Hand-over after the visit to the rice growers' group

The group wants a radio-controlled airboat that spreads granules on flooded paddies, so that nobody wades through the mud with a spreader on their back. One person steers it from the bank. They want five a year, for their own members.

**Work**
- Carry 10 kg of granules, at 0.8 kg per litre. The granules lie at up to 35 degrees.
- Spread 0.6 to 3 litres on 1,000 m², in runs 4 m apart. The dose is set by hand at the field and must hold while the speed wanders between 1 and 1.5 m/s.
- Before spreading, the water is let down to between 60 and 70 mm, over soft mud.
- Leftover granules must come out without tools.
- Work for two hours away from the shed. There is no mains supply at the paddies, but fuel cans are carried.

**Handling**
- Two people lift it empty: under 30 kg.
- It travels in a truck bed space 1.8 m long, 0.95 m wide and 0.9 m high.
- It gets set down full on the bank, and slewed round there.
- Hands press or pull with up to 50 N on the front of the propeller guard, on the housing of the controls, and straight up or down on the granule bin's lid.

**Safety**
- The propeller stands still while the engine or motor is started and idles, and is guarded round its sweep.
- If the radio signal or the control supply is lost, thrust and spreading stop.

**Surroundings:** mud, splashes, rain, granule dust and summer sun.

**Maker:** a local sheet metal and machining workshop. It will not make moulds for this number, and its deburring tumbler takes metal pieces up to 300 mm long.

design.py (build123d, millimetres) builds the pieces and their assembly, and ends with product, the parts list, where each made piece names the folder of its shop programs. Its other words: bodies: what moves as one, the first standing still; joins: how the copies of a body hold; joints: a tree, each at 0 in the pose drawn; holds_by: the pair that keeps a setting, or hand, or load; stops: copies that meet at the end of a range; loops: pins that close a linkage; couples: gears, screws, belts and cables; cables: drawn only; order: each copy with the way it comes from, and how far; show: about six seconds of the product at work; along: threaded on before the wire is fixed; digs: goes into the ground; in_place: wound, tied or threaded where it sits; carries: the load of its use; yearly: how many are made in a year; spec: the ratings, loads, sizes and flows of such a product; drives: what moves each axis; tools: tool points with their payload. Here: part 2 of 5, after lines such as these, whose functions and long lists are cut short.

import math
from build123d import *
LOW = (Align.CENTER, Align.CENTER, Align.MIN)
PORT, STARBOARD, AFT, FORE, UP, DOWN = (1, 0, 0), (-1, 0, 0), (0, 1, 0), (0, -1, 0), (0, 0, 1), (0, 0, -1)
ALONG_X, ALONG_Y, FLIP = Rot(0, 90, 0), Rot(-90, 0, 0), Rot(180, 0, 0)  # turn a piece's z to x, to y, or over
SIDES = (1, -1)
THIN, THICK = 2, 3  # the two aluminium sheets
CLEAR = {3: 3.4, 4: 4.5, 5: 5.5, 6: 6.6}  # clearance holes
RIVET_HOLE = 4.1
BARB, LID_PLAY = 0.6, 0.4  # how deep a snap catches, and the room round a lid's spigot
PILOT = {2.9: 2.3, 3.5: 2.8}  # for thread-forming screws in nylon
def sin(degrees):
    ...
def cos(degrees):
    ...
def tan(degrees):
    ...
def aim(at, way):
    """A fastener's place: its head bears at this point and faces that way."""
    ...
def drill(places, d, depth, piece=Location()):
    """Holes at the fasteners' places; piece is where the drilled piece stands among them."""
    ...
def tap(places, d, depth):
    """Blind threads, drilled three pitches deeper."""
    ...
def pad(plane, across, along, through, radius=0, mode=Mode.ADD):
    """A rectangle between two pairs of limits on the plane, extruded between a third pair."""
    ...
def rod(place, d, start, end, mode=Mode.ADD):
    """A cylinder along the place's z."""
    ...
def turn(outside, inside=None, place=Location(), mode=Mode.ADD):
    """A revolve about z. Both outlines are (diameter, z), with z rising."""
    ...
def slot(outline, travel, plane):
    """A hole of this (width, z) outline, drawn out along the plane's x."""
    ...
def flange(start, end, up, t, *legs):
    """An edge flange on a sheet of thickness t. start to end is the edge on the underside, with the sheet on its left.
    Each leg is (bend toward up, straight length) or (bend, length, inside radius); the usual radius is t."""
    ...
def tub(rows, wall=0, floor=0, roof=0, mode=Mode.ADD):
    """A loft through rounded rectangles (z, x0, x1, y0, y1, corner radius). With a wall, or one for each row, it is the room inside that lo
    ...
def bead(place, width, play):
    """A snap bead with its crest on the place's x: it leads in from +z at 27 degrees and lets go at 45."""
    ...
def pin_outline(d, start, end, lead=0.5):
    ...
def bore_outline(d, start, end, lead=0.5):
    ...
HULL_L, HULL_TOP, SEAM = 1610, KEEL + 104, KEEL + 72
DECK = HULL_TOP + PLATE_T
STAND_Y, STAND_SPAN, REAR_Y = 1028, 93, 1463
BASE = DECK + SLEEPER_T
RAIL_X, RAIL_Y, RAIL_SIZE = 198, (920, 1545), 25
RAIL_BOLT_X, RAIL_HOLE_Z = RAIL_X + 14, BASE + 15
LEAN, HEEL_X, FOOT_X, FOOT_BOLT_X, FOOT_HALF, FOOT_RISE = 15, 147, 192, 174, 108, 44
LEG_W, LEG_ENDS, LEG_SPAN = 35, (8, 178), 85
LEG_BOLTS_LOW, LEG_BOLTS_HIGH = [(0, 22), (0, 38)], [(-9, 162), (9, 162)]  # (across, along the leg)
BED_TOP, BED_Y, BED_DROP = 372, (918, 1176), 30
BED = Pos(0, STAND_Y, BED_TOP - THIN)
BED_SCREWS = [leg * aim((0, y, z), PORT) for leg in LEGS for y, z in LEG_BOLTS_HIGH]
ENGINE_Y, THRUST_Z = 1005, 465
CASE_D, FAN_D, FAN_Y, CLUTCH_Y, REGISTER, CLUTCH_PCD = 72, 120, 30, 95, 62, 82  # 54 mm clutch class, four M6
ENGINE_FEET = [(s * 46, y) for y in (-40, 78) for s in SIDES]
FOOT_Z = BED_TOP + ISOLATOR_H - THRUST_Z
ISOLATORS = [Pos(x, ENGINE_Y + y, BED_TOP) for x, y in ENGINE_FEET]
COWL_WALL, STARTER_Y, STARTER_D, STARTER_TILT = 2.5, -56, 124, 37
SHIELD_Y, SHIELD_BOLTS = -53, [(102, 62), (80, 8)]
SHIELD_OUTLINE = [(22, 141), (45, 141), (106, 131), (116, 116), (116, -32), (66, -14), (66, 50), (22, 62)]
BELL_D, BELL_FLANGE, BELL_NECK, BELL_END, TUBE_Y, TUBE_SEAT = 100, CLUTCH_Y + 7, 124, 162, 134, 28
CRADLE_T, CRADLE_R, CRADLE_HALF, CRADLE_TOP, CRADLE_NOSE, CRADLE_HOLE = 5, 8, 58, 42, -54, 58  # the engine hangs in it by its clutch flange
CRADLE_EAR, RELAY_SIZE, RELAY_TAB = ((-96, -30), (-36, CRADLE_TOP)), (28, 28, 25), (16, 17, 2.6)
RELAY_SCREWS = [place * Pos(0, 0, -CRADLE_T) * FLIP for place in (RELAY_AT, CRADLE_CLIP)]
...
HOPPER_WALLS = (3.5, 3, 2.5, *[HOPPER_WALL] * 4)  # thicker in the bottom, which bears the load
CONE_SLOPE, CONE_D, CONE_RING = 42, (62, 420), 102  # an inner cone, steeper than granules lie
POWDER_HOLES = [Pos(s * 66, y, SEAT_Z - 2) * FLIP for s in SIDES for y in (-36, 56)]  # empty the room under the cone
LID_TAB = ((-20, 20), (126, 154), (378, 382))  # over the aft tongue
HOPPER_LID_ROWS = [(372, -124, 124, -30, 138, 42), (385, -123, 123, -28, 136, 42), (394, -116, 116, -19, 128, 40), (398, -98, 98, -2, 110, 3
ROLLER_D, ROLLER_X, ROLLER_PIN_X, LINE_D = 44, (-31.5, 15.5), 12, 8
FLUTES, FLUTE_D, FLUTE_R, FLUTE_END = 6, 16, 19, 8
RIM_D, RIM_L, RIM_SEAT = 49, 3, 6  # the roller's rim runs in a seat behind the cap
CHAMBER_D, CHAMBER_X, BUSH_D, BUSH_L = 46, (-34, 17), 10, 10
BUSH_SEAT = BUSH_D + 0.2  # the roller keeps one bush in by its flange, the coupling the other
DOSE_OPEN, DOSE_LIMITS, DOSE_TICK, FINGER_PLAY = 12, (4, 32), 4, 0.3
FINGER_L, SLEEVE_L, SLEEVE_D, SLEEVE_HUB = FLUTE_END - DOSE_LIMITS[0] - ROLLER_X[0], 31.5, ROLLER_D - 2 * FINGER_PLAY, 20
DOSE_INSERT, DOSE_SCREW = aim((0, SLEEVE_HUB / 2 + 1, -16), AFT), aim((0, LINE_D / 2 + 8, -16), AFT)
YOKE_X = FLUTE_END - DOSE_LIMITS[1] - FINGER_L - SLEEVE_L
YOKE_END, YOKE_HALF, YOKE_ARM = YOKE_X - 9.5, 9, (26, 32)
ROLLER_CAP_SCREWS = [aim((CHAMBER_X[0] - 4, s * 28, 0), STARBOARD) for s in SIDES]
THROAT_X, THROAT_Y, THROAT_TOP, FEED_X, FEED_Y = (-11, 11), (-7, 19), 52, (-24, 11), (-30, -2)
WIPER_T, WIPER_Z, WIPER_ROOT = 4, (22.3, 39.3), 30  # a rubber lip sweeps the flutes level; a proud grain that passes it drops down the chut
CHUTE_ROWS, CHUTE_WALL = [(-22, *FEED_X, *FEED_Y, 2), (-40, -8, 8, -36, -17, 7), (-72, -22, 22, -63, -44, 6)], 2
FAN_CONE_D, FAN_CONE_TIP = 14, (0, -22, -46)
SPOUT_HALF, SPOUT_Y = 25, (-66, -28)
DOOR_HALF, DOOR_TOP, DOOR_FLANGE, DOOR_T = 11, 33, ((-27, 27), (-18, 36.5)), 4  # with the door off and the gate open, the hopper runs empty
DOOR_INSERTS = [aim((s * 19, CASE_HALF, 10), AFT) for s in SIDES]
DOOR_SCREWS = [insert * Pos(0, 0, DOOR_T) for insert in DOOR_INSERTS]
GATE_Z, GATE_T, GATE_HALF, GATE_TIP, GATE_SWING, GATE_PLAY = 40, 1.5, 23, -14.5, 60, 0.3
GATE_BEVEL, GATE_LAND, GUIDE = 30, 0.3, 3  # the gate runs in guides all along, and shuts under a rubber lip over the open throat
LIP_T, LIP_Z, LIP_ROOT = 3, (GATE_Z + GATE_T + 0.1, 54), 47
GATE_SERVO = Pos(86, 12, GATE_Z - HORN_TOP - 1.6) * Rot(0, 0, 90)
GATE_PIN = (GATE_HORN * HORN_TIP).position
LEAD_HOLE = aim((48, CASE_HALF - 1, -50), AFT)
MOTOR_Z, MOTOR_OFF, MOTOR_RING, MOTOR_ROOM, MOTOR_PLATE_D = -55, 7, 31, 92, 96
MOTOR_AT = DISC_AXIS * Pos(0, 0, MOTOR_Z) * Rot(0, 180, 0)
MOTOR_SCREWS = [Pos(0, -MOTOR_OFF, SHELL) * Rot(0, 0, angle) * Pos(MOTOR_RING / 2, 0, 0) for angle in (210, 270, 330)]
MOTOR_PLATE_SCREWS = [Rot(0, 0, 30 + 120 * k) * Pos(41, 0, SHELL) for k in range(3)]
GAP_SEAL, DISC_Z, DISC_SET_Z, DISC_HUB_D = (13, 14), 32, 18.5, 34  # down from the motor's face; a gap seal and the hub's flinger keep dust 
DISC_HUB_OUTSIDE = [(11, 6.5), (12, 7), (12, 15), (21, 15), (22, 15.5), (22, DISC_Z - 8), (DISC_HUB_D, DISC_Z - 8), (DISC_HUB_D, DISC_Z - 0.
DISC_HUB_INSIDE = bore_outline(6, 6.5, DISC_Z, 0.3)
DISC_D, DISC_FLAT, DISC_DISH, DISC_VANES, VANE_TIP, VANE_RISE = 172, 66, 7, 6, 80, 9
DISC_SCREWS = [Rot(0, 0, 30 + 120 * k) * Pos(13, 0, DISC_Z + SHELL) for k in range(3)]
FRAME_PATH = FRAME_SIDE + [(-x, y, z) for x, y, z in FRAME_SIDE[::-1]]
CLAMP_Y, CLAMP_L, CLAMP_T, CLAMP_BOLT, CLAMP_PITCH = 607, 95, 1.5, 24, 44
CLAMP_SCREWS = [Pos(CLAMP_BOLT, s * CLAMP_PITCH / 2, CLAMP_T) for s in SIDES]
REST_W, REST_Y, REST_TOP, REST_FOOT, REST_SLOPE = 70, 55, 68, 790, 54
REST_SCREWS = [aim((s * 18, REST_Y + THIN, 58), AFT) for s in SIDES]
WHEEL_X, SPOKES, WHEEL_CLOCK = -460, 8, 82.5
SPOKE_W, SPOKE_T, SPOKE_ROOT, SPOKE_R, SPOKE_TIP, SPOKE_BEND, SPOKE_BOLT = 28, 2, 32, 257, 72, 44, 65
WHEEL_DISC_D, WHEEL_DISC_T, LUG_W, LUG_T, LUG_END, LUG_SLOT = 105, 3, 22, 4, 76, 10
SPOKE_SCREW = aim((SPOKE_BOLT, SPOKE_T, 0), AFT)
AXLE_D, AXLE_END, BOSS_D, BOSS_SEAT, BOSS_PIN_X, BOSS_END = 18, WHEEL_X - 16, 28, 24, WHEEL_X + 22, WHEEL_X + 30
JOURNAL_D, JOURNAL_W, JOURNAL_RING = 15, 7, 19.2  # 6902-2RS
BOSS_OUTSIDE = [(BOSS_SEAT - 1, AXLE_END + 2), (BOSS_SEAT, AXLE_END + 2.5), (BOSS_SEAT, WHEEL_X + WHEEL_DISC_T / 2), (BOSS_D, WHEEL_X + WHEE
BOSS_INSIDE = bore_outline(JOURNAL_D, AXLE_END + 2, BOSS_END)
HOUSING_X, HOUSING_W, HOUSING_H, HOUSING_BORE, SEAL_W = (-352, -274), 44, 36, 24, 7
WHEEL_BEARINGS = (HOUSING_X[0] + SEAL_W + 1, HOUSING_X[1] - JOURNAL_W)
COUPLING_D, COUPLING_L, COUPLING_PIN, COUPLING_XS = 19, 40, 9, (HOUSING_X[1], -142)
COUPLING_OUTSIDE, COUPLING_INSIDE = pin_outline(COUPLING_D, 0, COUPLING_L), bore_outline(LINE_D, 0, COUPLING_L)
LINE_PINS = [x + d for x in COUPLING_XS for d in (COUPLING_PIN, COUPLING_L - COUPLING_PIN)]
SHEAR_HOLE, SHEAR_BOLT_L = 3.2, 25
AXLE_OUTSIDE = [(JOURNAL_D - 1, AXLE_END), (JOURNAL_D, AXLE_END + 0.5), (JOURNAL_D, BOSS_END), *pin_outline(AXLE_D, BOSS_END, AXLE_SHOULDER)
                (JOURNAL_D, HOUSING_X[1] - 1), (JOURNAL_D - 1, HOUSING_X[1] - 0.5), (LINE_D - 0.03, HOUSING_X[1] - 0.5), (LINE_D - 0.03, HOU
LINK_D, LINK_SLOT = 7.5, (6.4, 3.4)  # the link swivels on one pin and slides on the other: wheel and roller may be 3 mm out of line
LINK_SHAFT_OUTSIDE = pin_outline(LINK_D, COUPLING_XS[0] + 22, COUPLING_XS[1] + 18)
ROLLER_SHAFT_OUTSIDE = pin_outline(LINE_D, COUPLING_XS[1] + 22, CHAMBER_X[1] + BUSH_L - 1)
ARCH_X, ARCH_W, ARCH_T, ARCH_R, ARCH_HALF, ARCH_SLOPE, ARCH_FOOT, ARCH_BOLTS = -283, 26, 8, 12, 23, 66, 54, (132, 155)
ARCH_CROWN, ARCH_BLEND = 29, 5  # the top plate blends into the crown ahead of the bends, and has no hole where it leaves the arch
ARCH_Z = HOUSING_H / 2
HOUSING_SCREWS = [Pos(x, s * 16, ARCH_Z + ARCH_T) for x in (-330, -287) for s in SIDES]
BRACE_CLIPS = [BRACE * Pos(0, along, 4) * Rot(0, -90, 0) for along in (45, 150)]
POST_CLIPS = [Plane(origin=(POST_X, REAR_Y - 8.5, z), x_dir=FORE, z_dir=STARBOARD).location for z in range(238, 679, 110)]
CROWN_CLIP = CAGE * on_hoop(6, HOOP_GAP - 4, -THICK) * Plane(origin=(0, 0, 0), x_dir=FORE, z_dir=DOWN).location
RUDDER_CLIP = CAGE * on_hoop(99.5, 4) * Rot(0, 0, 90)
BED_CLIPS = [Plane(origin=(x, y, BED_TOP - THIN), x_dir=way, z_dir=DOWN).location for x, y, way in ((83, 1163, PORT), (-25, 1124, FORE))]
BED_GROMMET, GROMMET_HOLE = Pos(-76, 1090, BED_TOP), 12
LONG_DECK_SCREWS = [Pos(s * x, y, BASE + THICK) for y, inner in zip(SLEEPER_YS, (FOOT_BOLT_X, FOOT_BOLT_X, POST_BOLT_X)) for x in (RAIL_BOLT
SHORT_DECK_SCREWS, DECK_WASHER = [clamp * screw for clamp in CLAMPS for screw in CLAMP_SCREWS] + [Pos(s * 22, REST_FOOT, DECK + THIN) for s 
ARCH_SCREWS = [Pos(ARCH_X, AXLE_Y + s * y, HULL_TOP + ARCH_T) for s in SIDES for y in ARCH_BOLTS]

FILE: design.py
def make_stand_leg():
    with BuildPart() as leg:
        pad(Plane.YZ, (-LEG_W / 2, LEG_W / 2), LEG_ENDS, (-THICK, 0), 4)
        drill([aim((0, y, z), PORT) for y, z in LEG_BOLTS_LOW + LEG_BOLTS_HIGH], CLEAR[5], 4)
    return leg.part


def make_engine_bed():
    half = HEEL_X - (BED_TOP - BASE) * tan(LEAN) - THICK / cos(LEAN) - 2 * THIN * tan((90 - LEAN) / 2)
    front, back = (y - STAND_Y for y in BED_Y)
    with BuildPart() as bed:
        pad(Plane.XY, (-half, half), (front, back), (0, THIN))
        flange((half, front, 0), (half, back, 0), UP, THIN, (LEAN - 90, BED_DROP))
        flange((-half, back, 0), (-half, front, 0), UP, THIN, (LEAN - 90, BED_DROP))
        drill(BED_SCREWS, CLEAR[5], 7, BED)
        drill(ISOLATORS, CLEAR[6], 4, BED)
        drill(BRACKET_RIVETS, RIVET_HOLE, 5, BED)
        drill(BED_CLIPS, CLEAR[4], THIN + 1, BED)
        drill([BED_GROMMET], GROMMET_HOLE, THIN + 1, BED)
        pad(Plane.XY, (-45, 45), (-40, 35), (-1, THIN + 1), 15, Mode.SUBTRACT)  # drains spilt fuel
    return bed.part


def make_engine_cradle():
    """An upright behind the clutch housing's flange, with an ear for the kill relay, and a foot under the tank."""
    back, knee = BELL_FLANGE + CRADLE_T, FOOT_Z + CRADLE_T + CRADLE_R
    port = [(CRADLE_HALF, knee), (CRADLE_HALF, -CRADLE_TOP), (CRADLE_TOP, CRADLE_TOP)]
    with BuildPart() as cradle:
        with BuildSketch(Plane.XZ.offset(-back)) as upright:
            Polygon(*port, *[(-x, z) for x, z in port[::-1]], align=None)
            with Locations(tuple(sum(limits) / 2 for limits in CRADLE_EAR)):
                Rectangle(*[high - low for low, high in CRADLE_EAR])
            fillet(upright.vertices().group_by(Axis.Y)[-1] + upright.vertices().group_by(Axis.X)[0].sort_by(Axis.Y)[:1], 12)
            Circle(CRADLE_HOLE / 2, mode=Mode.SUBTRACT)
        extrude(amount=CRADLE_T)
        flange((-CRADLE_HALF, back, knee), (CRADLE_HALF, back, knee), FORE, CRADLE_T, (90, BELL_FLANGE - CRADLE_R - CRADLE_NOSE, CRADLE_R))
        pad(Plane.XY, (-34, 34), (-34, 66), (FOOT_Z - 1, FOOT_Z + CRADLE_T + 1), 15, Mode.SUBTRACT)
        drill([ALONG_Y * screw for screw in BELL_SCREWS], CLEAR[6], CRADLE_T + 1)
        drill([Pos(x, y, FOOT_Z) * FLIP for x, y in ENGINE_FEET], CLEAR[6], CRADLE_T + 1)
        drill(RELAY_SCREWS, CLEAR[4], CRADLE_T + 1)
    return cradle.part


def make_heat_shield():
    with BuildPart() as shield:
        with BuildSketch(Plane.XZ) as outline:
            Polygon(*SHIELD_OUTLINE, align=None)
            fillet(outline.vertices(), 4)
            with Locations(*SHIELD_BOLTS):
                Circle(CLEAR[5] / 2, mode=Mode.SUBTRACT)
        extrude(amount=THIN)
    return shield.part


def make_throttle_bracket():
    low, top = 2 * THIN, STOP_Z - BED_TOP - 2 * THIN
    with BuildPart() as bracket:
        pad(Plane.XZ, BRACKET_X, (low, BRACKET_SHOULDER - BED_TOP), (0, THIN))
        pad(Plane.XZ, (BRACKET_NECK, BRACKET_X[1]), (low, top), (0, THIN))
        flange((BRACKET_X[1], -THIN, low), (BRACKET_X[0], -THIN, low), AFT, THIN, (90, 22))
        flange((BRACKET_NECK, -THIN, top), (BRACKET_X[1], -THIN, top), AFT, THIN, (90, 25))
        pad(Plane(THROTTLE_BRACKET.inverse() * THROTTLE_SERVO), *SERVO_WINDOW, (-3, 1), 0.8, Mode.SUBTRACT)
        drill([THROTTLE_SERVO * screw for screw in SERVO_SCREWS], CLEAR[4], 6, THROTTLE_BRACKET)
        drill(BRACKET_RIVETS, RIVET_HOLE, 3, THROTTLE_BRACKET)
        drill([ADJUSTER_AT], CLEAR[6], 3, THROTTLE_BRACKET)
    return bracket.part


# ================================================================ propeller shaft line
def make_shaft_tube():
    with BuildPart() as tube:
        turn(TUBE_OUTSIDE, TUBE_INSIDE)
        rod(Location(), CIRCLIP_GROOVE, BEARING_END, BEARING_END + CIRCLIP_SLOT, Mode.SUBTRACT)
        drill([TUBE_SCREW], CLEAR[4], 10)
    return tube.part


def make_propeller_shaft():
    with BuildPart() as shaft:
        turn(SHAFT_OUTSIDE)
        with BuildSketch(Plane.XY.offset(SPIGOT_Y[0])):
            Circle(SHAFT_D / 2)
            Rectangle(SQUARE_AF, SQUARE_AF, mode=Mode.SUBTRACT)
        extrude(amount=SPIGOT_Y[1] - SPIGOT_Y[0], mode=Mode.SUBTRACT)
        with BuildSketch(Plane.YZ.offset(KEY_FLOOR)), Locations((0, KEY_Y)):
            SlotOverall(KEY_L, KEY_W, rotation=90)
        extrude(amount=KEY_W, mode=Mode.SUBTRACT)
    return shaft.part


def make_propeller_driver():
    with BuildPart() as driver:
        turn(DRIVER_OUTSIDE, DRIVER_INSIDE)
        pad(Plane.XY, (0, KEY_ROOF), (-KEY_W / 2, KEY_W / 2), (BEARING_END, PROP_Y), mode=Mode.SUBTRACT)
        drill(PROP_SCREWS, 4, WASHER_T + PROP_HUB_L + DRIVER_T + 1)
    return driver.part


def make_propeller_washer():
    with BuildPart() as washer:
        turn(WASHER_OUTSIDE, WASHER_INSIDE)
        drill(PROP_SCREWS, CLEAR[4], WASHER_T + 1)
    return washer.part


# ================================================================ cage
def hoop(y, rivets, clip):
    foot = KNEE_Z - (HOOP_FOOT_Z - CAGE_Z)
    knee = HOOP_KNEE - THICK / 2
    with BuildPart() as strip:
        pad(Plane.XY, (RAIL_X - THICK, RAIL_X), (-HOOP_W / 2, HOOP_W / 2), (KNEE_Z - foot, KNEE_Z))
        flange((RAIL_X, -HOOP_W / 2, KNEE_Z), (RAIL_X, HOOP_W / 2, KNEE_Z), STARBOARD, THICK,
               (HOOP_OPEN - 90, HOOP_SHIN, knee), (360 - 2 * HOOP_OPEN, HOOP_SHIN, HOOP_R - THICK), (HOOP_OPEN - 90, foot, knee))
        drill(rivets, RIVET_HOLE, 8, Pos(0, y, 0))
        drill(HOOP_SCREWS, CLEAR[5], 8, CAGE * Pos(0, y, 0))
        drill([clip], CLEAR[4], 4, CAGE * Pos(0, y, 0))
    return strip.part


def make_front_hoop():
    return hoop(0, BAR_RIVETS + TIE_RIVETS + SHELF_RIVETS, RUDDER_CLIP)


def make_rear_hoop():
    return hoop(HOOP_GAP, TIE_RIVETS + SHELF_RIVETS + POST_RIVETS, CROWN_CLIP)


def cage_bar(bar):
    """A strip across the front hoop, with a lip along its top and a tab round the hoop at each end."""
    (z, width), angle = BARS[bar], bar_angle(bar)
    top, low = [((HOOP_R - THIN - (z + dz) * cos(angle)) / sin(angle), dz) for dz in (width / 2, -width / 2)]
    lip = math.sqrt((HOOP_R - THICK) ** 2 - (abs(z) + width) ** 2) - 6
    with BuildPart() as strip:
        with BuildSketch(Plane.XZ.offset(-BAR_BACK)):
            Polygon(low, top, (-top[0], top[1]), (-low[0], low[1]), align=None)
        extrude(amount=THIN)
        front = BAR_BACK - THIN
        flange((top[0], front, top[1]), (low[0], front, low[1]), AFT, THIN, (90, HOOP_W))
        flange((-low[0], front, low[1]), (-top[0], front, top[1]), AFT, THIN, (90, HOOP_W))
        flange((-lip, front, width / 2), (lip, front, width / 2), AFT, THIN, (90, BAR_LIP))
        drill(BAR_RIVETS + STEADY_RIVETS, RIVET_HOLE, 5, Pos(0, 0, z))
    return strip.part


def make_top_bar():
    return cage_bar("top")


def make_upper_bar():
    return cage_bar("upper")


def make_middle_bar():
    return cage_bar("middle")


def make_lower_bar():
    return cage_bar("lower")


def make_cage_tie():
    with BuildPart() as tie:
        pad(Plane.XY, (-TIE_W / 2, TIE_W / 2), (-HOOP_W / 2, HOOP_GAP + HOOP_W / 2), (0, THIN), 3)
        drill([Pos(0, y, THIN) for y in (0, HOOP_GAP)], RIVET_HOLE, 3)
    return tie.part


def make_wide_tie():
    """Rolled to lie on the hoops."""
    with BuildPart() as tie:
        flange((0, -HOOP_W / 2, 0), (0, HOOP_GAP + HOOP_W / 2, 0), UP, THIN, (-WIDE_TIE_ARC, 0, HOOP_R))
        drill(TIE_RIVETS, RIVET_HOLE, 3, WIDE_TIE)
    return tie.part


def make_steady_plate():
    with BuildPart() as plate:
        with BuildSketch(Plane.XZ.offset(-STEADY_Y)) as outline:
            Polygon(*STEADY_OUTLINE[::-1], *[(-x, z) for x, z in STEADY_OUTLINE], align=None)
            fillet(outline.vertices(), 4)
            with Locations((0, THRUST_Z - CAGE_Z)):
                Circle(STEADY_HOLE / 2, mode=Mode.SUBTRACT)
        extrude(amount=THIN)
        drill(STEADY_RIVETS + STRUT_RIVETS, RIVET_HOLE, 5)
    return plate.part


def make_port_strut():
    back, heel = STEADY_Y - THIN, RAIL_X - 2 * THIN
    low, high = (RAIL_HOLE_Z - CAGE_Z + s * STRUT_TAB / 2 for s in (-1, 1))
    with BuildPart() as strut:
        with BuildSketch(Plane.XZ.offset(-back)):
            with Locations(((STRUT_TOP[0] + STRUT_END[0]) / 2, (STRUT_TOP[1] + STRUT_END[1]) / 2)):
                SlotCenterToCenter(math.dist(STRUT_TOP, STRUT_END), STRUT_W, rotation=STRUT_SLOPE)
            with Locations((STRUT_END[0], low)):
                Rectangle(heel - STRUT_END[0], STRUT_TAB, align=Align.MIN)
        extrude(amount=THIN)
        flange((heel, back, low), (heel, back, high), FORE, THIN, (90, 22))
        drill(STRUT_RIVETS, RIVET_HOLE, 3)
        drill(STRUT_SCREWS, CLEAR[5], 6, CAGE)
    return strut.part


def make_starboard_strut():
    with BuildPart() as strut:
        add(make_port_strut())
        mirror(about=Plane.YZ, mode=Mode.REPLACE)
    return strut.part


def make_servo_shelf():
    """Two flats, each riveted where it touches the hoops, and a level ledge."""
    seat = on_hoop(SHELF_ANGLE)
    corner = (HOOP_R * cos(SHELF_ANGLE) - SHELF_Z) / sin(SHELF_ANGLE)
    spare, crease = 2 * THICK * tan(SHELF_ANGLE / 2), (HOOP_R - THICK) * tan(SHELF_CREASE / 2)
    level = HOOP_R * sin(SHELF_ANGLE) + corner * cos(SHELF_ANGLE) + spare
    ends = (-HOOP_W / 2, HOOP_GAP + HOOP_W / 2)
    with BuildPart() as shelf:
        pad(Plane(seat), (-crease, corner - spare), ends, (0, THICK))
        flange(*[(seat * Pos(-crease, y, 0)).position for y in ends[::-1]], Plane(seat).z_dir, THICK, (-SHELF_CREASE, crease + 9))
        flange(*[(seat * Pos(corner - spare, y, 0)).position for y in ends], Plane(seat).z_dir, THICK, (SHELF_ANGLE, SHELF_X - level))
        pad(Plane.XY, (level + 2, SHELF_X), (HOOP_GAP, SHELF_END - 10), (SHELF_Z, SHELF_Z + THICK))
        pad(Plane.XY, (STEER_X - PILLAR_W / 2 - 2, SHELF_X), (ends[1] + 3, SHELF_END), (SHELF_Z, SHELF_Z + THICK), 4)
        drill(SHELF_RIVETS, RIVET_HOLE, 4)
        drill(PILLAR_SCREWS, CLEAR[4], 4)
    return shelf.part


def make_servo_pillar():
    with BuildPart() as pillar:
        pad(Plane.XY, (PILLAR_FACE, PILLAR_FACE + PILLAR_T), (-PILLAR_W / 2, PILLAR_W / 2), (-PILLAR_H, 0))
        tap([end * Pos(0, s * SERVO_HOLE_Y, 0) for end in (Location(), Pos(0, 0, -PILLAR_H) * FLIP) for s in SIDES], 4, 10)
        drill([PILLAR_BUSH], PILLAR_BUSH_D, PILLAR_T + 1)
    return pillar.part


# ================================================================ rudders
def rudder_post(clips):
    ends = (POST_Y - POST_W / 2, POST_Y + POST_W / 2)
    low, spare = BASE - CAGE_Z + 2 * THICK, THICK * tan((90 - POST_ANGLE) / 2)
    top = (HOOP_R - POST_X * sin(POST_ANGLE)) / cos(POST_ANGLE) - spare
    to_rivet = (POST_X - HOOP_R * sin(POST_ANGLE)) / cos(POST_ANGLE) - spare
    with BuildPart() as post:
        pad(Plane.YZ, ends, (low, top), (POST_X, POST_X + THICK))
        flange((POST_X, ends[0], low), (POST_X, ends[1], low), PORT, THICK, (90, 28))
        flange((POST_X, ends[1], top), (POST_X, ends[0], top), PORT, THICK, (POST_ANGLE - 90, to_rivet + 10))
        pad(Plane(on_hoop(POST_ANGLE)), (-10, 10), (HOOP_GAP - HOOP_W / 2, POST_Y), (0, THICK))
        drill(POST_RIVETS + REAR_BAR_RIVETS, RIVET_HOLE, 4)
        drill(BLOCK_SCREWS, CLEAR[4], BLOCK_SIZE + 4)
        drill(LONG_DECK_SCREWS, CLEAR[6], 4, CAGE)
        if clips:
            drill(clips, CLEAR[4], 4, CAGE)
    return post.part


def make_port_post():
    return rudder_post(POST_CLIPS)


def make_starboard_post():
    with BuildPart() as post:
        add(rudder_post([]))
        mirror(about=Plane.YZ, mode=Mode.REPLACE)
    return post.part


def make_rear_bar():
    half, front = POST_X - 2 * THIN, POST_Y - POST_W / 2
    with BuildPart() as bar:
        pad(Plane.XZ, (-half, half), (-REAR_BAR_W / 2, REAR_BAR_W / 2), (-front - THIN, -front))
        for s in SIDES:
            flange((s * half, front, s * REAR_BAR_W / 2), (s * half, front, -s * REAR_BAR_W / 2), AFT, THIN, (90, POST_W - 2 * THIN))
        drill(REAR_BAR_RIVETS, RIVET_HOLE, 6, Pos(0, 0, REAR_BAR_Z))
    return bar.part


def make_pivot_block():
    with BuildPart() as block:
        pad(Plane.XY, (-BLOCK_SIZE / 2, BLOCK_SIZE / 2), BLOCK_ENDS, (-BLOCK_SIZE / 2, BLOCK_SIZE / 2))
        drill([Pos(0, 0, BLOCK_SIZE / 2)], BLOCK_BORE, BLOCK_SIZE + 1)
        drill([aim((BLOCK_SIZE / 2, y, 0), PORT) for y in BLOCK_BOLTS], CLEAR[4], BLOCK_SIZE + 1)
    return block.part


def make_rudder_stock():
    with BuildPart() as stock:
        turn(STOCK_OUTSIDE)
        drill(VANE_SCREWS, 3, STOCK_D + 2)
        drill([aim((STOCK_D / 2, 0, TILLER_T / 2), PORT)], 2, STOCK_D + 1)
    return stock.part


def make_rudder_vane():
    with BuildPart() as vane:
        pad(Plane.YZ, VANE_CHORD, (VANE_TOP - VANE_H, VANE_TOP), (STOCK_D / 2, STOCK_D / 2 + VANE_T), 6)
        drill(VANE_SCREWS, CLEAR[3], 2)
    return vane.part


def make_tiller():
    with BuildPart() as tiller:
        with BuildSketch():
            with Locations((0, HORN_R / 2)):
                SlotCenterToCenter(HORN_R, TILLER_HUB, rotation=90)
        extrude(amount=TILLER_T)
        drill([Pos(0, 0, TILLER_T)], STOCK_D, TILLER_T + 1)
        drill([Pos(0, HORN_R, TILLER_T)], 3.1, TILLER_T + 1)
        drill([aim((TILLER_HUB / 2, 0, TILLER_T / 2), PORT)], 2, TILLER_HUB + 1)
    return tiller.part


# ================================================================ radio box
def make_box_post():
    with BuildPart() as post:
        with BuildSketch():
            Rectangle(BOX_POST_SIZE, THIN, align=Align.MIN)
            Rectangle(THIN, BOX_POST_SIZE, align=Align.MIN)
        extrude(amount=BOX_POST_L)
        drill(BOX_RAIL_RIVETS + BOX_SHELF_RIVETS, RIVET_HOLE, 6, BOX_POST)
    return post.part


def make_box_brace():
    length = math.dist(*BRACE_ENDS)
    with BuildPart() as brace:
        with BuildSketch(Plane.YZ):
            with Locations((length / 2, 0)):
                SlotCenterToCenter(length, BRACE_W)
            with Locations((0, 0), (length, 0)):
                Circle(RIVET_HOLE / 2, mode=Mode.SUBTRACT)
        extrude(amount=THIN)
        drill(BRACE_CLIPS, CLEAR[4], 3, BRACE)
    return brace.part


def make_box_shelf():
    edge, (front, back) = RAIL_X - THIN - BOX_X, (y - BOX_Y for y in BOX_SHELF_Y)
    with BuildPart() as shelf:
        pad(Plane.XY, (BOX_SHELF_X - BOX_X, edge), (front, back), (-THIN, 0))
        flange((edge, front, -THIN), (edge, back, -THIN), UP, THIN, (-90, BOX_SHELF_DROP))
        drill(BOX_SHELF_RIVETS, RIVET_HOLE, 3, BOX)
        drill(BOX_SCREWS, 4, 3)
        drill([gland * FLIP for gland in GLANDS], 24, 3)
    return shelf.part


def rim(inset, heights, mode=Mode.ADD):
    x, y, radius = (size - inset for size in BOX_RIM)
    pad(Plane.XY, (-x, x), (-y, y), heights, radius, mode)


def latch(side):
    wall, back, tip = BOX_ROWS[1][2] - BOX_WALL + 0.5, LATCH_X + LATCH_T, BOX_RIM[0] - LATCH_CATCH
    with BuildSketch(Plane(side * Plane.XZ.location)) as section:
        Polygon((wall, LATCH_ROOT), (back, LATCH_ROOT), (back, LATCH_TOP - 2 * LATCH_LIP), (back + LATCH_LIP, LATCH_TOP - LATCH_LIP), (back + LATCH_LIP, LATCH_TOP), (LATCH_X, LATCH_TOP),
                (tip, HOOK_Z + 0.5), (tip, HOOK_Z), (LATCH_X, HOOK_Z), (LATCH_X, LATCH_ROOT + SHELL), (wall, LATCH_ROOT + SHELL), align=None)
        fillet(section.vertices().sort_by_distance((back, LATCH_ROOT))[0], 6)
        fillet(section.vertices().sort_by_distance((LATCH_X, LATCH_ROOT + SHELL))[0], 3)
    extrude(section.sketch, amount=LATCH_HALF, both=True)

def make_radio_box():
    with BuildPart() as box:
        tub(BOX_ROWS)
        rim(0, (BOX_ROWS[1][0] - SHELL, BOX_H))
        fillet(box.edges().group_by(Axis.Z)[0], 3)
        tub(BOX_ROWS, BOX_WALL, BOX_WALL, mode=Mode.SUBTRACT)
        rim(RIM_WALL, (BOX_ROWS[1][0], BOX_H), Mode.SUBTRACT)
        chamfer(box.faces().sort_by(Axis.Z)[-1].inner_wires()[0].edges(), 1)
        for turned in (0, 180):
            latch(Rot(0, 0, turned))
        pad(Plane.XY, (-BOX_RIM[0], 2 * LID_INSET - BOX_RIM[0]), (-86, -LATCH_HALF - 4), (BOX_H - 2.5, BOX_H), mode=Mode.SUBTRACT)  # thumb notch
        for screw in BOX_SCREWS:
            rod(Pos(screw.position.X, screw.position.Y, 0), 9, 1, 11)
        for screw in STRAP_SCREWS + BOARD_SCREWS:
            top = screw.position.Z - (THIN if screw in STRAP_SCREWS else BOARD_T)
            rod(Pos(screw.position.X, screw.position.Y, 0), 7.5, 1, top)
        half_x, half_y = (size / 2 + 0.3 for size in BATTERY_SIZE[:2])
        cradle = Plane(BATTERY_AT)
        pad(cradle, (-half_x - 2, half_x + 2), (-half_y - 2, half_y + 2), (-1, 8), 2)
        pad(cradle, (-half_x, half_x), (-half_y, half_y), (0, 9), mode=Mode.SUBTRACT)
        pad(Plane(SWITCH_AT), (-13, 15), (-11, 11), (0, SWITCH_WALL), 3)
        drill([SWITCH_AT * Pos(0, 0, SWITCH_WALL)], 12.4, SWITCH_WALL + 2)
        rod(SWITCH_AT, 16.6, 0, 0.8, Mode.SUBTRACT)
        drill(GLANDS, 16.4, BOX_WALL + 1)
        drill(BOX_SCREWS, PILOT[3.5], 11)
        drill(STRAP_SCREWS + BOARD_SCREWS, PILOT[2.9], 12)
    return box.part


def make_box_lid():
    with BuildPart() as lid:
        rim(LID_INSET, (BOX_H, BOX_H + LID_T))
        fillet(lid.edges().group_by(Axis.Z)[-1], 1.8)
        pad(Plane.XY, (-BOX_RIM[0], BOX_RIM[0]), (-LATCH_HALF - 2, LATCH_HALF + 2), (BOX_H, BOX_H + LEDGE_T), 2)
        rim(RIM_WALL + CORD_ROOM, (SKIRT_Z, BOX_H))
        rim(RIM_WALL + LID_PLAY, (SKIRT_Z, CORD_Z - 2))
        rim(RIM_WALL + LID_PLAY, (CORD_Z + 2, BOX_H))
        rim(RIM_WALL + CORD_ROOM + 1.6, (SKIRT_Z, BOX_H + LID_T - 2), Mode.SUBTRACT)
    return lid.part


def make_battery_strap():
    with BuildPart() as strap:
        with BuildSketch():
            SlotCenterToCenter(2 * STRAP_SPAN, STRAP_W)
            with Locations(*[(s * STRAP_SPAN, 0) for s in SIDES]):
                Circle(CLEAR[3] / 2, mode=Mode.SUBTRACT)
        extrude(amount=THIN)
    return strap.part


def make_control_board():
    with BuildPart() as board:
        with BuildSketch():
            Rectangle(*BOARD_SIZE)
            with Locations(*BOARD_HOLES):
                Circle(BOARD_HOLE / 2, mode=Mode.SUBTRACT)
        extrude(amount=BOARD_T)
    return board.part


# ================================================================ spreader
def drain_way(play):
    """The section of the way out aft, over a sill that falls at 45 degrees from the roller's side."""
    sill, front = CHAMBER_D / 2 + 1.4 * play, THROAT_Y[1] - 1 + (play > 0)
    with BuildSketch(Plane.YZ, mode=Mode.PRIVATE) as section:
        Polygon((front, sill - front), (CASE_HALF, sill - CASE_HALF), (CASE_HALF, DOOR_TOP - play), (front, DOOR_TOP - play), align=None)
    return section.sketch


def make_spreader_body():
    case_y, room_y = (-CASE_HALF, CASE_HALF), (SHELL - CASE_HALF, CASE_HALF - SHELL)
    slot_y, slot_z = (-GATE_HALF - GATE_PLAY, GATE_HALF + GATE_PLAY), (GATE_Z - GATE_PLAY, GATE_Z + GATE_T + GATE_PLAY)
    chute, (spout_z, *_, lip_y, _) = list(zip(CHUTE_ROWS[1:], CHUTE_ROWS)), CHUTE_ROWS[-1]
    with BuildPart() as body:
        # the motor's column with its skirt, the barrel in front, the roller's housing, the neck and the gate's case
        rod(BARREL_AT, BARREL_D, *BARREL_X)
        fillet(body.faces().sort_by(Axis.X)[0].edges(), 8)
        with BuildSketch(Plane.XZ.offset(-DISC_Y)):
            with BuildLine():
                Spline(*COLUMN[:4], tangents=((0, 1), (0, 1)))
                Line(COLUMN[3], COLUMN[4])
                Spline(*COLUMN[4:], tangents=((0, 1), (-1, 0)))
                Polyline(COLUMN[-1], (0, COLUMN[-1][1]), (0, COLUMN[0][1]), COLUMN[0])
            make_face()
        revolve(axis=Axis((0, DISC_Y, 0), UP))
        pad(Plane.YZ, case_y, (-34, 46), (CHAMBER_X[0], CASE_X[0] + 1), 8)
        pad(Plane.XY, (CHAMBER_X[0], 44), (-62, -CASE_HALF + 3), (-28, 50))
        rod(Location(), NECK_D, 37, SEAT_Z)
        pad(Plane.XZ, (-LUG_X, LUG_X), (CASE_Z[1] - 1, SEAT_Z), (-LUG_Y[1], -LUG_Y[0]), 4)
        pad(Plane.XZ, (-26, 26), (48, REST_TOP), (-REST_Y, -30), 3)
        pad(Plane.YZ, case_y, CASE_Z, CASE_X, CASE_R)
        for z in CASE_RIBS:
            pad(Plane.XY, (CASE_X[0] + 8, 78), (-CASE_HALF - 3, -CASE_HALF + 1), (z - 1.5, z + 1.5), 1.5)
        # the rooms of the motor, its terminals and the gate's servo
        turn([(MOTOR_PLATE_D + 0.6, COLUMN[0][1]), (MOTOR_PLATE_D + 0.6, MOTOR_Z), (MOTOR_ROOM, MOTOR_Z), (MOTOR_ROOM, 50), (76, 63), (40, 68)], place=DISC_AXIS, mode=Mode.SUBTRACT)
        rod(BARREL_AT, BARREL_D - 4 * SHELL, BARREL_X[0] + SHELL, BARREL_X[1], Mode.SUBTRACT)
        rod(BARREL_AT, BARREL_D - 4 * SHELL + 2, BARREL_X[1] - CAP_SPIGOT - 0.5, BARREL_X[1] - CAP_SPIGOT + CREST + BARB + 0.2, Mode.SUBTRACT)  # the cap snaps into this groove
        pad(Plane.YZ, room_y, (CASE_Z[0] + SHELL, CASE_Z[1] - SHELL), (CASE_X[0] + SHELL, CASE_X[1]), CASE_R - SHELL, Mode.SUBTRACT)
        for screw in MOTOR_PLATE_SCREWS:
            rod(MOTOR_AT * screw, 14, -SHELL - 14, -SHELL)
        for screw in COVER_SCREWS:
            rod(screw, 11, -19, -3)
        # the gate's guides, and the chute's walls and spout
        for s in SIDES:
            pad(Plane.XY, (CASE_X[0] + 1, CASE_X[1]), (s * (GATE_HALF - GUIDE), s * (CASE_HALF - 1)), (slot_z[0] - GUIDE, slot_z[1] + GUIDE))
        for rows in chute:
            tub(rows, -CHUTE_WALL)
        pad(Plane.XY, (-SPOUT_HALF, SPOUT_HALF), SPOUT_Y, (spout_z, MOTOR_Z + 2), 3)
        # the granules' way: funnel, gate, throat, roller, chute
        tub([(THROAT_TOP, *THROAT_X, *THROAT_Y, 0.5), (SEAT_Z, -32, 32, -32, 32, 28)], mode=Mode.SUBTRACT)
        pad(Plane.XY, THROAT_X, THROAT_Y, (GATE_Z, THROAT_TOP), mode=Mode.SUBTRACT)
        pad(Plane.XY, (THROAT_X[0] - LIP_T, 0), THROAT_Y, (GATE_Z, LIP_Z[1] + 3), mode=Mode.SUBTRACT)
        pad(Plane.XY, (THROAT_X[0] - LIP_T - 5, 0), THROAT_Y, (GATE_Z, LIP_ROOT), mode=Mode.SUBTRACT)
        pad(Plane.XY, (FEED_X[0], CASE_X[1]), slot_y, slot_z, mode=Mode.SUBTRACT)
        pad(Plane.XY, FEED_X, THROAT_Y, (0, GATE_Z), mode=Mode.SUBTRACT)
        extrude(drain_way(0), amount=DOOR_HALF, both=True, mode=Mode.SUBTRACT)
        rod(ALONG_X, CHAMBER_D, *CHAMBER_X, Mode.SUBTRACT)
        rod(ALONG_X, RIM_D + 1, CHAMBER_X[0], CHAMBER_X[0] + RIM_SEAT, Mode.SUBTRACT)
        rod(ALONG_X, BUSH_SEAT, CHAMBER_X[1], CHAMBER_X[1] + BUSH_L + 2, Mode.SUBTRACT)
        pad(Plane.XY, FEED_X, FEED_Y, (CHUTE_ROWS[0][0], WIPER_ROOT), CHUTE_ROWS[0][5], Mode.SUBTRACT)
        for rows in chute:
            tub(rows, mode=Mode.SUBTRACT)
        with BuildSketch(Plane.XY.offset(spout_z)) as foot, Locations((0, lip_y)):
            Circle(FAN_CONE_D / 2)
        loft([foot.sketch.face(), Vertex(*FAN_CONE_TIP)])
        # wire frame, leads and screws
        for eye in PRONG_EYES:
            turn([(EYE_D, -1), (EYE_D, EYE_H - 1), (EYE_D - 2, EYE_H)], place=eye)
        eye_outline = bore_outline(EYE_BORE, LUG_Y[0] - LUG_Y[1], EYE_H, EYE_LEAD)
        turn(eye_outline, place=PRONG_EYES[0], mode=Mode.SUBTRACT)
        slot(eye_outline, 2 * EYE_FLOAT, Plane(origin=PRONG_EYES[1].position, x_dir=PORT, z_dir=FORE))
        drill(LUG_INSERTS, 4, LUG_INSERT_L + 1)
        drill(LUG_INSERTS, PRONG_HOLE, LUG_SCREW_L + 2)
        drill(DOOR_INSERTS, 5, 9)
        drill([aim((42, -22, 10), (1, 1.4, 0))], 8, 40)
        drill([LEAD_HOLE], GROMMET_HOLE, SHELL + 1)
        rod(LEAD_HOLE, 18, 0, 2, Mode.SUBTRACT)
        drill(HOPPER_SCREWS + REST_SCREWS, PILOT[3.5], 15)
        drill(COVER_SCREWS + ROLLER_CAP_SCREWS + [MOTOR_AT * screw for screw in MOTOR_PLATE_SCREWS], PILOT[2.9], 15)
    return body.part


def make_drain_door():
    with BuildPart() as door:
        extrude(drain_way(GATE_PLAY), amount=DOOR_HALF - GATE_PLAY, both=True)
        rod(ALONG_X, CHAMBER_D, *CHAMBER_X, Mode.SUBTRACT)
        pad(Plane.XZ, *DOOR_FLANGE, (-CASE_HALF - DOOR_T, -CASE_HALF), 5)
        drill(DOOR_SCREWS, CLEAR[4], DOOR_T + 1)
    return door.part


def make_barrel_cap():
    spigot = BARREL_D - 4 * SHELL - 2 * LID_PLAY
    with BuildPart() as cap:
        with BuildSketch(Plane.XZ):
            Ellipse(CAP_D / 2, CAP_H)
            Ellipse(spigot / 2 - CAP_WALL, CAP_H - SHELL, mode=Mode.SUBTRACT)
            Rectangle(CAP_D, CAP_D, align=Align.MIN, mode=Mode.INTERSECT)
        revolve(axis=Axis.Z)
        turn([(spigot, -CAP_SPIGOT), (spigot, 0)], [(spigot - 2 * CAP_WALL, -CAP_SPIGOT), (spigot - 2 * CAP_WALL, 0)])
        for turned in (60, 180, 300):  # three snap fingers
            finger = Rot(0, 0, turned) * Pos(spigot / 2, 0, -CAP_SPIGOT)
            for s in SIDES:
                pad(Plane(finger), (-5, 1), (s * CAP_FINGER / 2, s * (CAP_FINGER / 2 + 1.2)), (0, CAP_SPIGOT - 0.5), mode=Mode.SUBTRACT)
            bead(finger * Pos(0, 0, CREST) * FLIP, CAP_FINGER - 2, LID_PLAY)
        pad(Plane.XY, (CAP_D / 2 - 3, CAP_D / 2), (-5, 5), (0, 1.5), mode=Mode.SUBTRACT)  # a screwdriver prises it off from below
        pad(Plane.XY, (-CAP_D / 2 - 3, 2 - CAP_D / 2), (-5, 5), (0, SHELL), 1.5)  # lug on top
    return cap.part


def make_gate_cover():
    shelf = GATE_SERVO.position
    with BuildPart() as cover:
        pad(Plane.YZ, (-CASE_HALF, CASE_HALF), CASE_Z, (CASE_X[1], CASE_X[1] + COVER_T), CASE_R)
        fillet(cover.faces().sort_by(Axis.X)[-1].edges(), 2.5)
        pad(Plane.YZ, (-20, 20), (CASE_Z[0] + SHELL + 0.3, CASE_Z[0] + 2 * SHELL), (CASE_X[1] - 3, CASE_X[1]))
        pad(Plane.YZ, (-20, 20), (CASE_Z[1] - 2 * SHELL, CASE_Z[1] - SHELL - 0.3), (CASE_X[1] - 3, CASE_X[1]))
        pad(Plane.XY, (shelf.X - 14, CASE_X[1]), (SHELL + 0.3 - CASE_HALF, CASE_HALF - SHELL - 0.3), (shelf.Z - 10, shelf.Z))
        pad(Plane(GATE_SERVO), SERVO_WINDOW[0], (SERVO_WINDOW[1][0], SERVO_W), (-11, 1), mode=Mode.SUBTRACT)  # a fork: the servo slides in sideways with its lead on
        pad(Plane.YZ, (4 - CASE_HALF, CASE_HALF - 4), (CASE_Z[0] + 4, CASE_Z[1] - 4), (CASE_X[1] + COVER_T - 1.5, CASE_X[1] + COVER_T), CASE_R - 4, Mode.SUBTRACT)  # sunk panel inside a raised border
        drill([GATE_SERVO * screw for screw in SERVO_SCREWS], PILOT[3.5], 14)
        drill(COVER_SCREWS, CLEAR[3], 4)
        drill([screw * Pos(0, 0, 4) for screw in COVER_SCREWS], 6.4, 4)
    return cover.part


def gate_blank():
    with BuildPart() as gate:
        with BuildSketch() as outline:
            with Locations((GATE_TIP, 0)):
                Rectangle(GATE_PIN.X + 6.5 - GATE_TIP, 2 * GATE_HALF, align=(Align.MIN, Align.CENTER))
            fillet(outline.vertices(), 2)
            with Locations((GATE_PIN.X, GATE_PIN.Y - 1.5)):
                SlotCenterToCenter(5, PIN_D + 0.3, rotation=90, mode=Mode.SUBTRACT)
        extrude(amount=GATE_T)
    return gate.part


def make_gate():
    with BuildPart() as gate:
        add(gate_blank())
        with BuildSketch(Plane.XZ), Locations((GATE_TIP, 0)):  # the bevel sheds a grain downward
            Polygon((0, 0), ((GATE_T - GATE_LAND) / tan(GATE_BEVEL), 0), (0, GATE_T - GATE_LAND), align=None)
        extrude(amount=GATE_HALF, both=True, mode=Mode.SUBTRACT)
    return gate.part


def make_gate_lip():
    with BuildPart() as lip:
        pad(Plane.YZ, (THROAT_Y[0] + 0.3, THROAT_Y[1] - 0.3), LIP_Z, (THROAT_X[0] - LIP_T, THROAT_X[0]))
    return lip.part


def make_metering_roller():
    start, end = ROLLER_X
    with BuildPart() as roller:
        turn(pin_outline(ROLLER_D, start, end), bore_outline(LINE_D + 0.2, start, end))
        with Locations((0, 0, start)), PolarLocations(FLUTE_R, FLUTES):
            Cylinder(FLUTE_D / 2, FLUTE_END - start, align=LOW, mode=Mode.SUBTRACT)
        with BuildSketch(Plane.XY.offset(start)):
            Circle(RIM_D / 2)
            Circle(ROLLER_D / 2 - 1, mode=Mode.SUBTRACT)
            add(fingers(FINGER_PLAY), mode=Mode.SUBTRACT)
        extrude(amount=RIM_L)
        drill([aim((ROLLER_D / 2, 0, ROLLER_PIN_X), PORT)], 3, ROLLER_D + 1)
    return roller.part


def fingers(grow=0):
    with BuildSketch(mode=Mode.PRIVATE) as section:
        with PolarLocations(FLUTE_R, FLUTES):
            Circle(FLUTE_D / 2 - FINGER_PLAY + grow)
        Circle(SLEEVE_D / 2 + grow, mode=Mode.INTERSECT)
    return section.sketch


def make_dose_sleeve():
    """From the root of its fingers. The outer disc is the index for the ticks on the cap."""
    with BuildPart() as sleeve:
        turn([(SLEEVE_HUB, -SLEEVE_L), (SLEEVE_HUB, 1 - SLEEVE_L), (SLEEVE_D, 1 - SLEEVE_L), (SLEEVE_D, 3 - SLEEVE_L), (SLEEVE_HUB, 3 - SLEEVE_L), (SLEEVE_HUB, -4), (ROLLER_D, -4), (ROLLER_D, 0)],
             bore_outline(LINE_D + 0.25, -SLEEVE_L, 0))
        extrude(fingers(), amount=FINGER_L, dir=UP)
        chamfer(sleeve.edges().group_by(Axis.Z)[-1], 0.4)
        rod(DOSE_INSERT, 11, -5, 0)
        drill([DOSE_INSERT], 5, 6.5)
        drill([DOSE_INSERT], CLEAR[4], SLEEVE_HUB / 2)
    return sleeve.part


def make_roller_wiper():
    with BuildPart() as wiper:
        pad(Plane.XZ, (FEED_X[0] + 0.3, FEED_X[1] - 0.3), WIPER_Z, (-THROAT_Y[0] - WIPER_T, -THROAT_Y[0]))
    return wiper.part


def make_roller_cap():
    """A ring on the body, and a yoke that carries the bush outside the dose sleeve."""
    face, (inner, outer), arm = CHAMBER_X[0], YOKE_ARM, (-YOKE_HALF, YOKE_HALF)
    with BuildPart() as cap:
        turn([(68, face - 4), (68, face), (RIM_D + 0.6, face), (RIM_D + 0.6, ROLLER_X[0] - 1), (RIM_D - 0.4, ROLLER_X[0] - 0.5)], [(ROLLER_D + 1, face - 4), (ROLLER_D + 1, ROLLER_X[0] - 0.5)])
        pad(Plane.XY, (-outer, outer), arm, (YOKE_END, face - 4))
        fillet(cap.edges().group_by(Axis.Z)[0].filter_by(Axis.Y), 5)
        pad(Plane.XY, (-inner, inner), arm, (YOKE_X, face - 4), mode=Mode.SUBTRACT)
        rod(Location(), BUSH_SEAT, YOKE_END, YOKE_X, Mode.SUBTRACT)
        with Locations(*[(-(inner + outer) / 2, s * YOKE_HALF, YOKE_X + 2 + shut) for s in SIDES for shut in range(0, DOSE_LIMITS[1], DOSE_TICK)]):
            Box(outer - inner, 1.2, 0.8, mode=Mode.SUBTRACT)
        drill(ROLLER_CAP_SCREWS, CLEAR[3], 4, ALONG_X)
    return cap.part


def make_motor_plate():
    bore, end = GAP_SEAL
    with BuildPart() as plate:
        turn([(MOTOR_PLATE_D - 1, 0), (MOTOR_PLATE_D, 0.5), (MOTOR_PLATE_D, SHELL), (21, SHELL), (20, end)], [(12.4, 0), (12.4, 6), (bore, 6), (bore, end)])
        pad(Plane.XY, (-SPOUT_HALF - 0.3, SPOUT_HALF + 0.3), (SPOUT_Y[0] - DISC_Y - 0.3, MOTOR_PLATE_D), (0, SHELL), 3, Mode.SUBTRACT)
        drill(MOTOR_SCREWS + MOTOR_PLATE_SCREWS, CLEAR[3], SHELL + 1)
    return plate.part


def make_disc_hub():
    with BuildPart() as hub:
        turn(DISC_HUB_OUTSIDE, DISC_HUB_INSIDE)
        drill([aim((0, 11, DISC_SET_Z), AFT)], 4, 11)
        drill(DISC_SCREWS, 3, SHELL + 8)
    return hub.part


def make_spreading_disc():
    """Drawn as the motor sees it: z points down."""
    floor, root = DISC_Z + SHELL, DISC_HUB_D / 2 + 1
    with BuildPart() as disc:
        with BuildSketch(Plane.XZ):
            with BuildLine():
                Polyline((DISC_FLAT, floor), (0, floor), (0, DISC_Z), (DISC_FLAT, DISC_Z))
                TangentArc((DISC_FLAT, DISC_Z), (DISC_D / 2 - 1.5, DISC_Z - DISC_DISH), tangent=(1, 0))
                Line((DISC_D / 2 - 1.5, DISC_Z - DISC_DISH), (DISC_D / 2, DISC_Z - DISC_DISH + 2.5))
                TangentArc((DISC_FLAT, floor), (DISC_D / 2, DISC_Z - DISC_DISH + 2.5), tangent=(1, 0))
            make_face()
        revolve(axis=Axis.Z)
        rod(Location(), DISC_HUB_D + 5, DISC_Z - 2, DISC_Z + 1)
        rod(Location(), DISC_HUB_D + 0.4, DISC_Z - 2, DISC_Z, Mode.SUBTRACT)
        for k in range(DISC_VANES):
            with BuildSketch(Plane.XZ.rotated((0, 0, 360 / DISC_VANES * k))):
                Polygon((root, DISC_Z - VANE_RISE), (VANE_TIP, DISC_Z - VANE_RISE), (VANE_TIP, DISC_Z - 2), (DISC_FLAT, DISC_Z + 1), (root, DISC_Z + 1), align=None)
            extrude(amount=1, both=True)
        drill(DISC_SCREWS, CLEAR[3], SHELL + 1)
    return disc.part


def mouth(grow, heights, mode=Mode.ADD):
    x0, x1, y0, y1, radius = MOUTH
    pad(Plane.XY, (x0 - grow, x1 + grow), (y0 - grow, y1 + grow), heights, radius + grow, mode)


def make_hopper():
    top, (outlet, brim), sill = SHOULDER_ROWS[-1][0], CONE_D, SEAT_Z + SHELL
    ring, high = (sill + (d - outlet) / 2 * tan(CONE_SLOPE) for d in (CONE_RING, brim))
    sheet = HOPPER_WALL / cos(CONE_SLOPE)
    with BuildPart() as rooms:
        tub(HOPPER_ROWS, HOPPER_WALLS, SHELL, HOPPER_WALL)
        turn([(CONE_RING, SEAT_Z), (CONE_RING, ring - sheet), (brim, high - sheet)], [(outlet, SEAT_Z), (outlet, sill), (brim, high)], mode=Mode.SUBTRACT)
    with BuildPart() as hopper:
        for rows in (HOPPER_ROWS, BAND_ROWS, SHOULDER_ROWS):
            tub(rows)
        mouth(0, (top, top + COLLAR_H))
        add(rooms.part, mode=Mode.SUBTRACT)
        tub(BAND_ROWS, HOPPER_WALL, mode=Mode.SUBTRACT)
        tub(SHOULDER_ROWS, HOPPER_WALL, HOPPER_WALL, HOPPER_WALL, Mode.SUBTRACT)
        mouth(-HOPPER_WALL, (top - 3, top + COLLAR_H), Mode.SUBTRACT)
        for y, turned in zip(MOUTH[2:4], (-90, 90)):  # two tongues in the collar catch the lid
            tongue = Pos(0, y, top) * Rot(0, 0, turned)
            pad(Plane(tongue), (-HOPPER_WALL - 1, -TONGUE_T), (-TONGUE_W / 2, TONGUE_W / 2), (0.5, COLLAR_H), mode=Mode.SUBTRACT)
            for s in SIDES:
                pad(Plane(tongue), (-HOPPER_WALL - 1, 1), (s * TONGUE_W / 2, s * (TONGUE_W / 2 + 1.2)), (0.5, COLLAR_H), mode=Mode.SUBTRACT)
            bead(tongue * Pos(0, 0, COLLAR_H - CREST), TONGUE_W, LID_PLAY)
        rod(Location(), outlet, SEAT_Z, sill, Mode.SUBTRACT)
        drill(HOPPER_SCREWS, 4, SHELL + 1)
        drill([screw * Pos(0, 0, 20) for screw in HOPPER_SCREWS], 8, 20)
        drill(POWDER_HOLES, 8, 28)
    return hopper.part


def make_hopper_lid():
    low = HOPPER_LID_ROWS[0][0]
    with BuildPart() as lid:
        tub(HOPPER_LID_ROWS)
        pad(Plane.XY, *LID_TAB, 6)
        mouth(LID_PLAY, (low, low + COLLAR_H + 0.5), Mode.SUBTRACT)
        mouth(LID_PLAY + 1, (low + COLLAR_H - CREST - BARB - 0.1, low + COLLAR_H + 0.5), Mode.SUBTRACT)
        tub([(low + COLLAR_H, -117, 117, -22, 130, 38), (low + 20, -111, 111, -14, 123, 36), (low + 23.5, -96, 96, 0, 108, 30)], mode=Mode.SUBTRACT)
    return lid.part


def make_spreader_frame():
    with BuildPart() as frame:
        with BuildLine() as path:
            FilletPolyline(*FRAME_PATH, radius=WIRE_R)
        with BuildSketch(Plane(origin=FRAME_PATH[0], z_dir=FORE)):
            Circle(WIRE_D / 2)
        sweep(path=path.wires()[0])
        drill([SPREADER * insert for insert in LUG_INSERTS], PRONG_HOLE, LUG_SCREW_L)
    return frame.part


def make_frame_clamp():
    """A foot and a roof of two 45 degree faces over the wire."""
    flank = WIRE_D / 2 * (1 + 2 * cos(45))  # half the roof's width on the deck
    heel = flank + 2 * CLAMP_T * tan(22.5)
    rise = flank / cos(45) - 2 * CLAMP_T * tan(22.5) - CLAMP_T
    with BuildPart() as clamp:
        pad(Plane.XY, (heel, CLAMP_BOLT + 10), (-CLAMP_L / 2, CLAMP_L / 2), (0, CLAMP_T))
        flange((heel, CLAMP_L / 2, 0), (heel, -CLAMP_L / 2, 0), UP, CLAMP_T, (45, rise), (-90, 8.5))
        drill(CLAMP_SCREWS, CLEAR[6], 2)
    return clamp.part


def make_back_rest():
    heel, deck = REST_FOOT - AXLE_Y - 16, DECK - AXLE_Z
    first, second = 2 * THIN * tan(REST_SLOPE / 2), 2 * THIN * tan((90 - REST_SLOPE) / 2)
    run = heel - first - REST_Y
    with BuildPart() as rest:
        pad(Plane.XY, (-REST_W / 2, REST_W / 2), (heel, heel + 28), (deck, deck + THIN))
        flange((-REST_W / 2, heel, deck), (REST_W / 2, heel, deck), UP, THIN,
               (REST_SLOPE, run / cos(REST_SLOPE) - first - second), (90 - REST_SLOPE, REST_TOP - deck - run * tan(REST_SLOPE) - second))
        drill(REST_SCREWS, 4, 3)
        drill(SHORT_DECK_SCREWS, CLEAR[6], 3, SPREADER)
    return rest.part


# ================================================================ ground wheel
def cross_holes(places, d=3):
    drill([aim((-20, 0, z), STARBOARD) for z in places], d, 40)


def make_wheel_bracket():
    inboard, outboard = ARCH_X + ARCH_W / 2, ARCH_X - ARCH_W / 2
    leg = (AXLE_Z + ARCH_Z - HULL_TOP - (2 * ARCH_R + ARCH_T) * (1 - cos(ARCH_SLOPE))) / sin(ARCH_SLOPE)
    with BuildPart() as bracket:
        with BuildSketch(Plane.XY.offset(ARCH_Z)) as top:
            aft = [(inboard, ARCH_CROWN), (outboard, ARCH_CROWN), (outboard, ARCH_HALF), (HOUSING_X[0] - 2, ARCH_HALF)]
            Polygon(*aft, *[(x, -y) for x, y in aft[::-1]], align=None)
            fillet(top.vertices().group_by(Axis.X)[1].sort_by(Axis.Y)[1:3], ARCH_BLEND)
        extrude(amount=ARCH_T)
        flange((inboard, ARCH_CROWN, ARCH_Z), (outboard, ARCH_CROWN, ARCH_Z), UP, ARCH_T, (-ARCH_SLOPE, leg, ARCH_R), (ARCH_SLOPE, ARCH_FOOT, ARCH_R))
        flange((outboard, -ARCH_CROWN, ARCH_Z), (inboard, -ARCH_CROWN, ARCH_Z), UP, ARCH_T, (-ARCH_SLOPE, leg, ARCH_R), (ARCH_SLOPE, ARCH_FOOT, ARCH_R))
        with Locations(*HOUSING_SCREWS):
            CounterSinkHole(CLEAR[4] / 2, 4.5, ARCH_T, counter_sink_angle=90)
        drill(ARCH_SCREWS, CLEAR[6], ARCH_T + 1, SPREADER)
    return bracket.part


def make_bearing_housing():
    start, end = HOUSING_X
    with BuildPart() as housing:
        pad(Plane.YZ, (-HOUSING_W / 2, HOUSING_W / 2), (-HOUSING_H / 2, HOUSING_H / 2), HOUSING_X)
        seats = (WHEEL_BEARINGS[0] + JOURNAL_W, WHEEL_BEARINGS[1])
        turn([(BEARING_D + 1, start), (BEARING_SEAT, start + 0.5), (BEARING_SEAT, seats[0]), (HOUSING_BORE, seats[0]), (HOUSING_BORE, seats[1]),
              (BEARING_SEAT, seats[1]), (BEARING_SEAT, end - 0.5), (BEARING_D + 1, end)], place=ALONG_X, mode=Mode.SUBTRACT)
        tap([screw * Pos(0, 0, -ARCH_T) for screw in HOUSING_SCREWS], 4, 11)
    return housing.part


def make_wheel_axle():
    with BuildPart() as axle:
        turn(AXLE_OUTSIDE)
        cross_holes(LINE_PINS[:1])
        cross_holes([BOSS_PIN_X], 4)
    return axle.part


def coupling(inboard_hole):
    with BuildPart() as sleeve:
        turn(COUPLING_OUTSIDE, COUPLING_INSIDE)
        cross_holes([COUPLING_PIN])
        cross_holes([COUPLING_L - COUPLING_PIN], inboard_hole)
    return sleeve.part


def make_coupling():
    return coupling(3)


def make_shear_coupling():
    return coupling(SHEAR_HOLE)


def make_link_shaft():
    with BuildPart() as shaft:
        turn(LINK_SHAFT_OUTSIDE)
        cross_holes(LINE_PINS[1:2], LINK_SLOT[1])
        with BuildSketch(Plane.YZ), Locations((0, LINE_PINS[2])):
            SlotOverall(*LINK_SLOT, rotation=90)
        extrude(amount=LINK_D, both=True, mode=Mode.SUBTRACT)
    return shaft.part


def make_roller_shaft():
    with BuildPart() as shaft:
        turn(ROLLER_SHAFT_OUTSIDE)
        cross_holes(LINE_PINS[3:], SHEAR_HOLE)
        cross_holes([ROLLER_PIN_X])
    return shaft.part


def make_wheel_boss():
    with BuildPart() as boss:
        turn(BOSS_OUTSIDE, BOSS_INSIDE)
        cross_holes([BOSS_PIN_X], 4)
    return boss.part


def make_wheel_disc():
    with BuildPart() as disc:
        with BuildSketch():
            Circle(WHEEL_DISC_D / 2)
            Circle(BOSS_SEAT / 2 + 0.1, mode=Mode.SUBTRACT)
            with PolarLocations(WHEEL_DISC_D / 2, SPOKES), Locations((0, -LUG_T / 2)):
                Rectangle(2 * LUG_SLOT, LUG_T + 0.2, mode=Mode.SUBTRACT)
        extrude(amount=WHEEL_DISC_T / 2, both=True)
    return disc.part


def notch(depth):
    """The slit by which a lug or spoke straddles the wheel's disc."""
    pad(Plane.XZ, (0, depth), (-WHEEL_DISC_T / 2 - 0.15, WHEEL_DISC_T / 2 + 0.15), (-5, 5), mode=Mode.SUBTRACT)


def make_spoke_lug():
    with BuildPart() as lug:
        pad(Plane.XZ, (SPOKE_ROOT, LUG_END), (-LUG_W / 2, LUG_W / 2), (0, LUG_T), 2)
        notch(WHEEL_DISC_D / 2 - LUG_SLOT)
        drill([SPOKE_SCREW], CLEAR[5], 8)
    return lug.part


def make_spoke():
    with BuildPart() as spoke:
        pad(Plane.XZ, (SPOKE_ROOT + 8, SPOKE_R), (-SPOKE_W / 2, SPOKE_W / 2), (-SPOKE_T, 0))
        flange((SPOKE_R, 0, SPOKE_W / 2), (SPOKE_R, 0, -SPOKE_W / 2), AFT, SPOKE_T, (SPOKE_BEND, SPOKE_TIP, 4 * SPOKE_T))
        notch(WHEEL_DISC_D / 2 + 0.1)
        drill([SPOKE_SCREW], CLEAR[5], 3)
    return spoke.part

# ================================================================ bought: the brush cutter engine
def case_outline():
    """Starter nose, crank chamber and fan case, about the crankshaft."""
    return [(STARTER_D, STARTER_Y), (STARTER_D, STARTER_Y + 5), (CASE_D, -FAN_Y), (CASE_D, FAN_Y), (FAN_D, FAN_Y), (FAN_D, CLUTCH_Y - 4), (FAN_D - 8, CLUTCH_Y)]
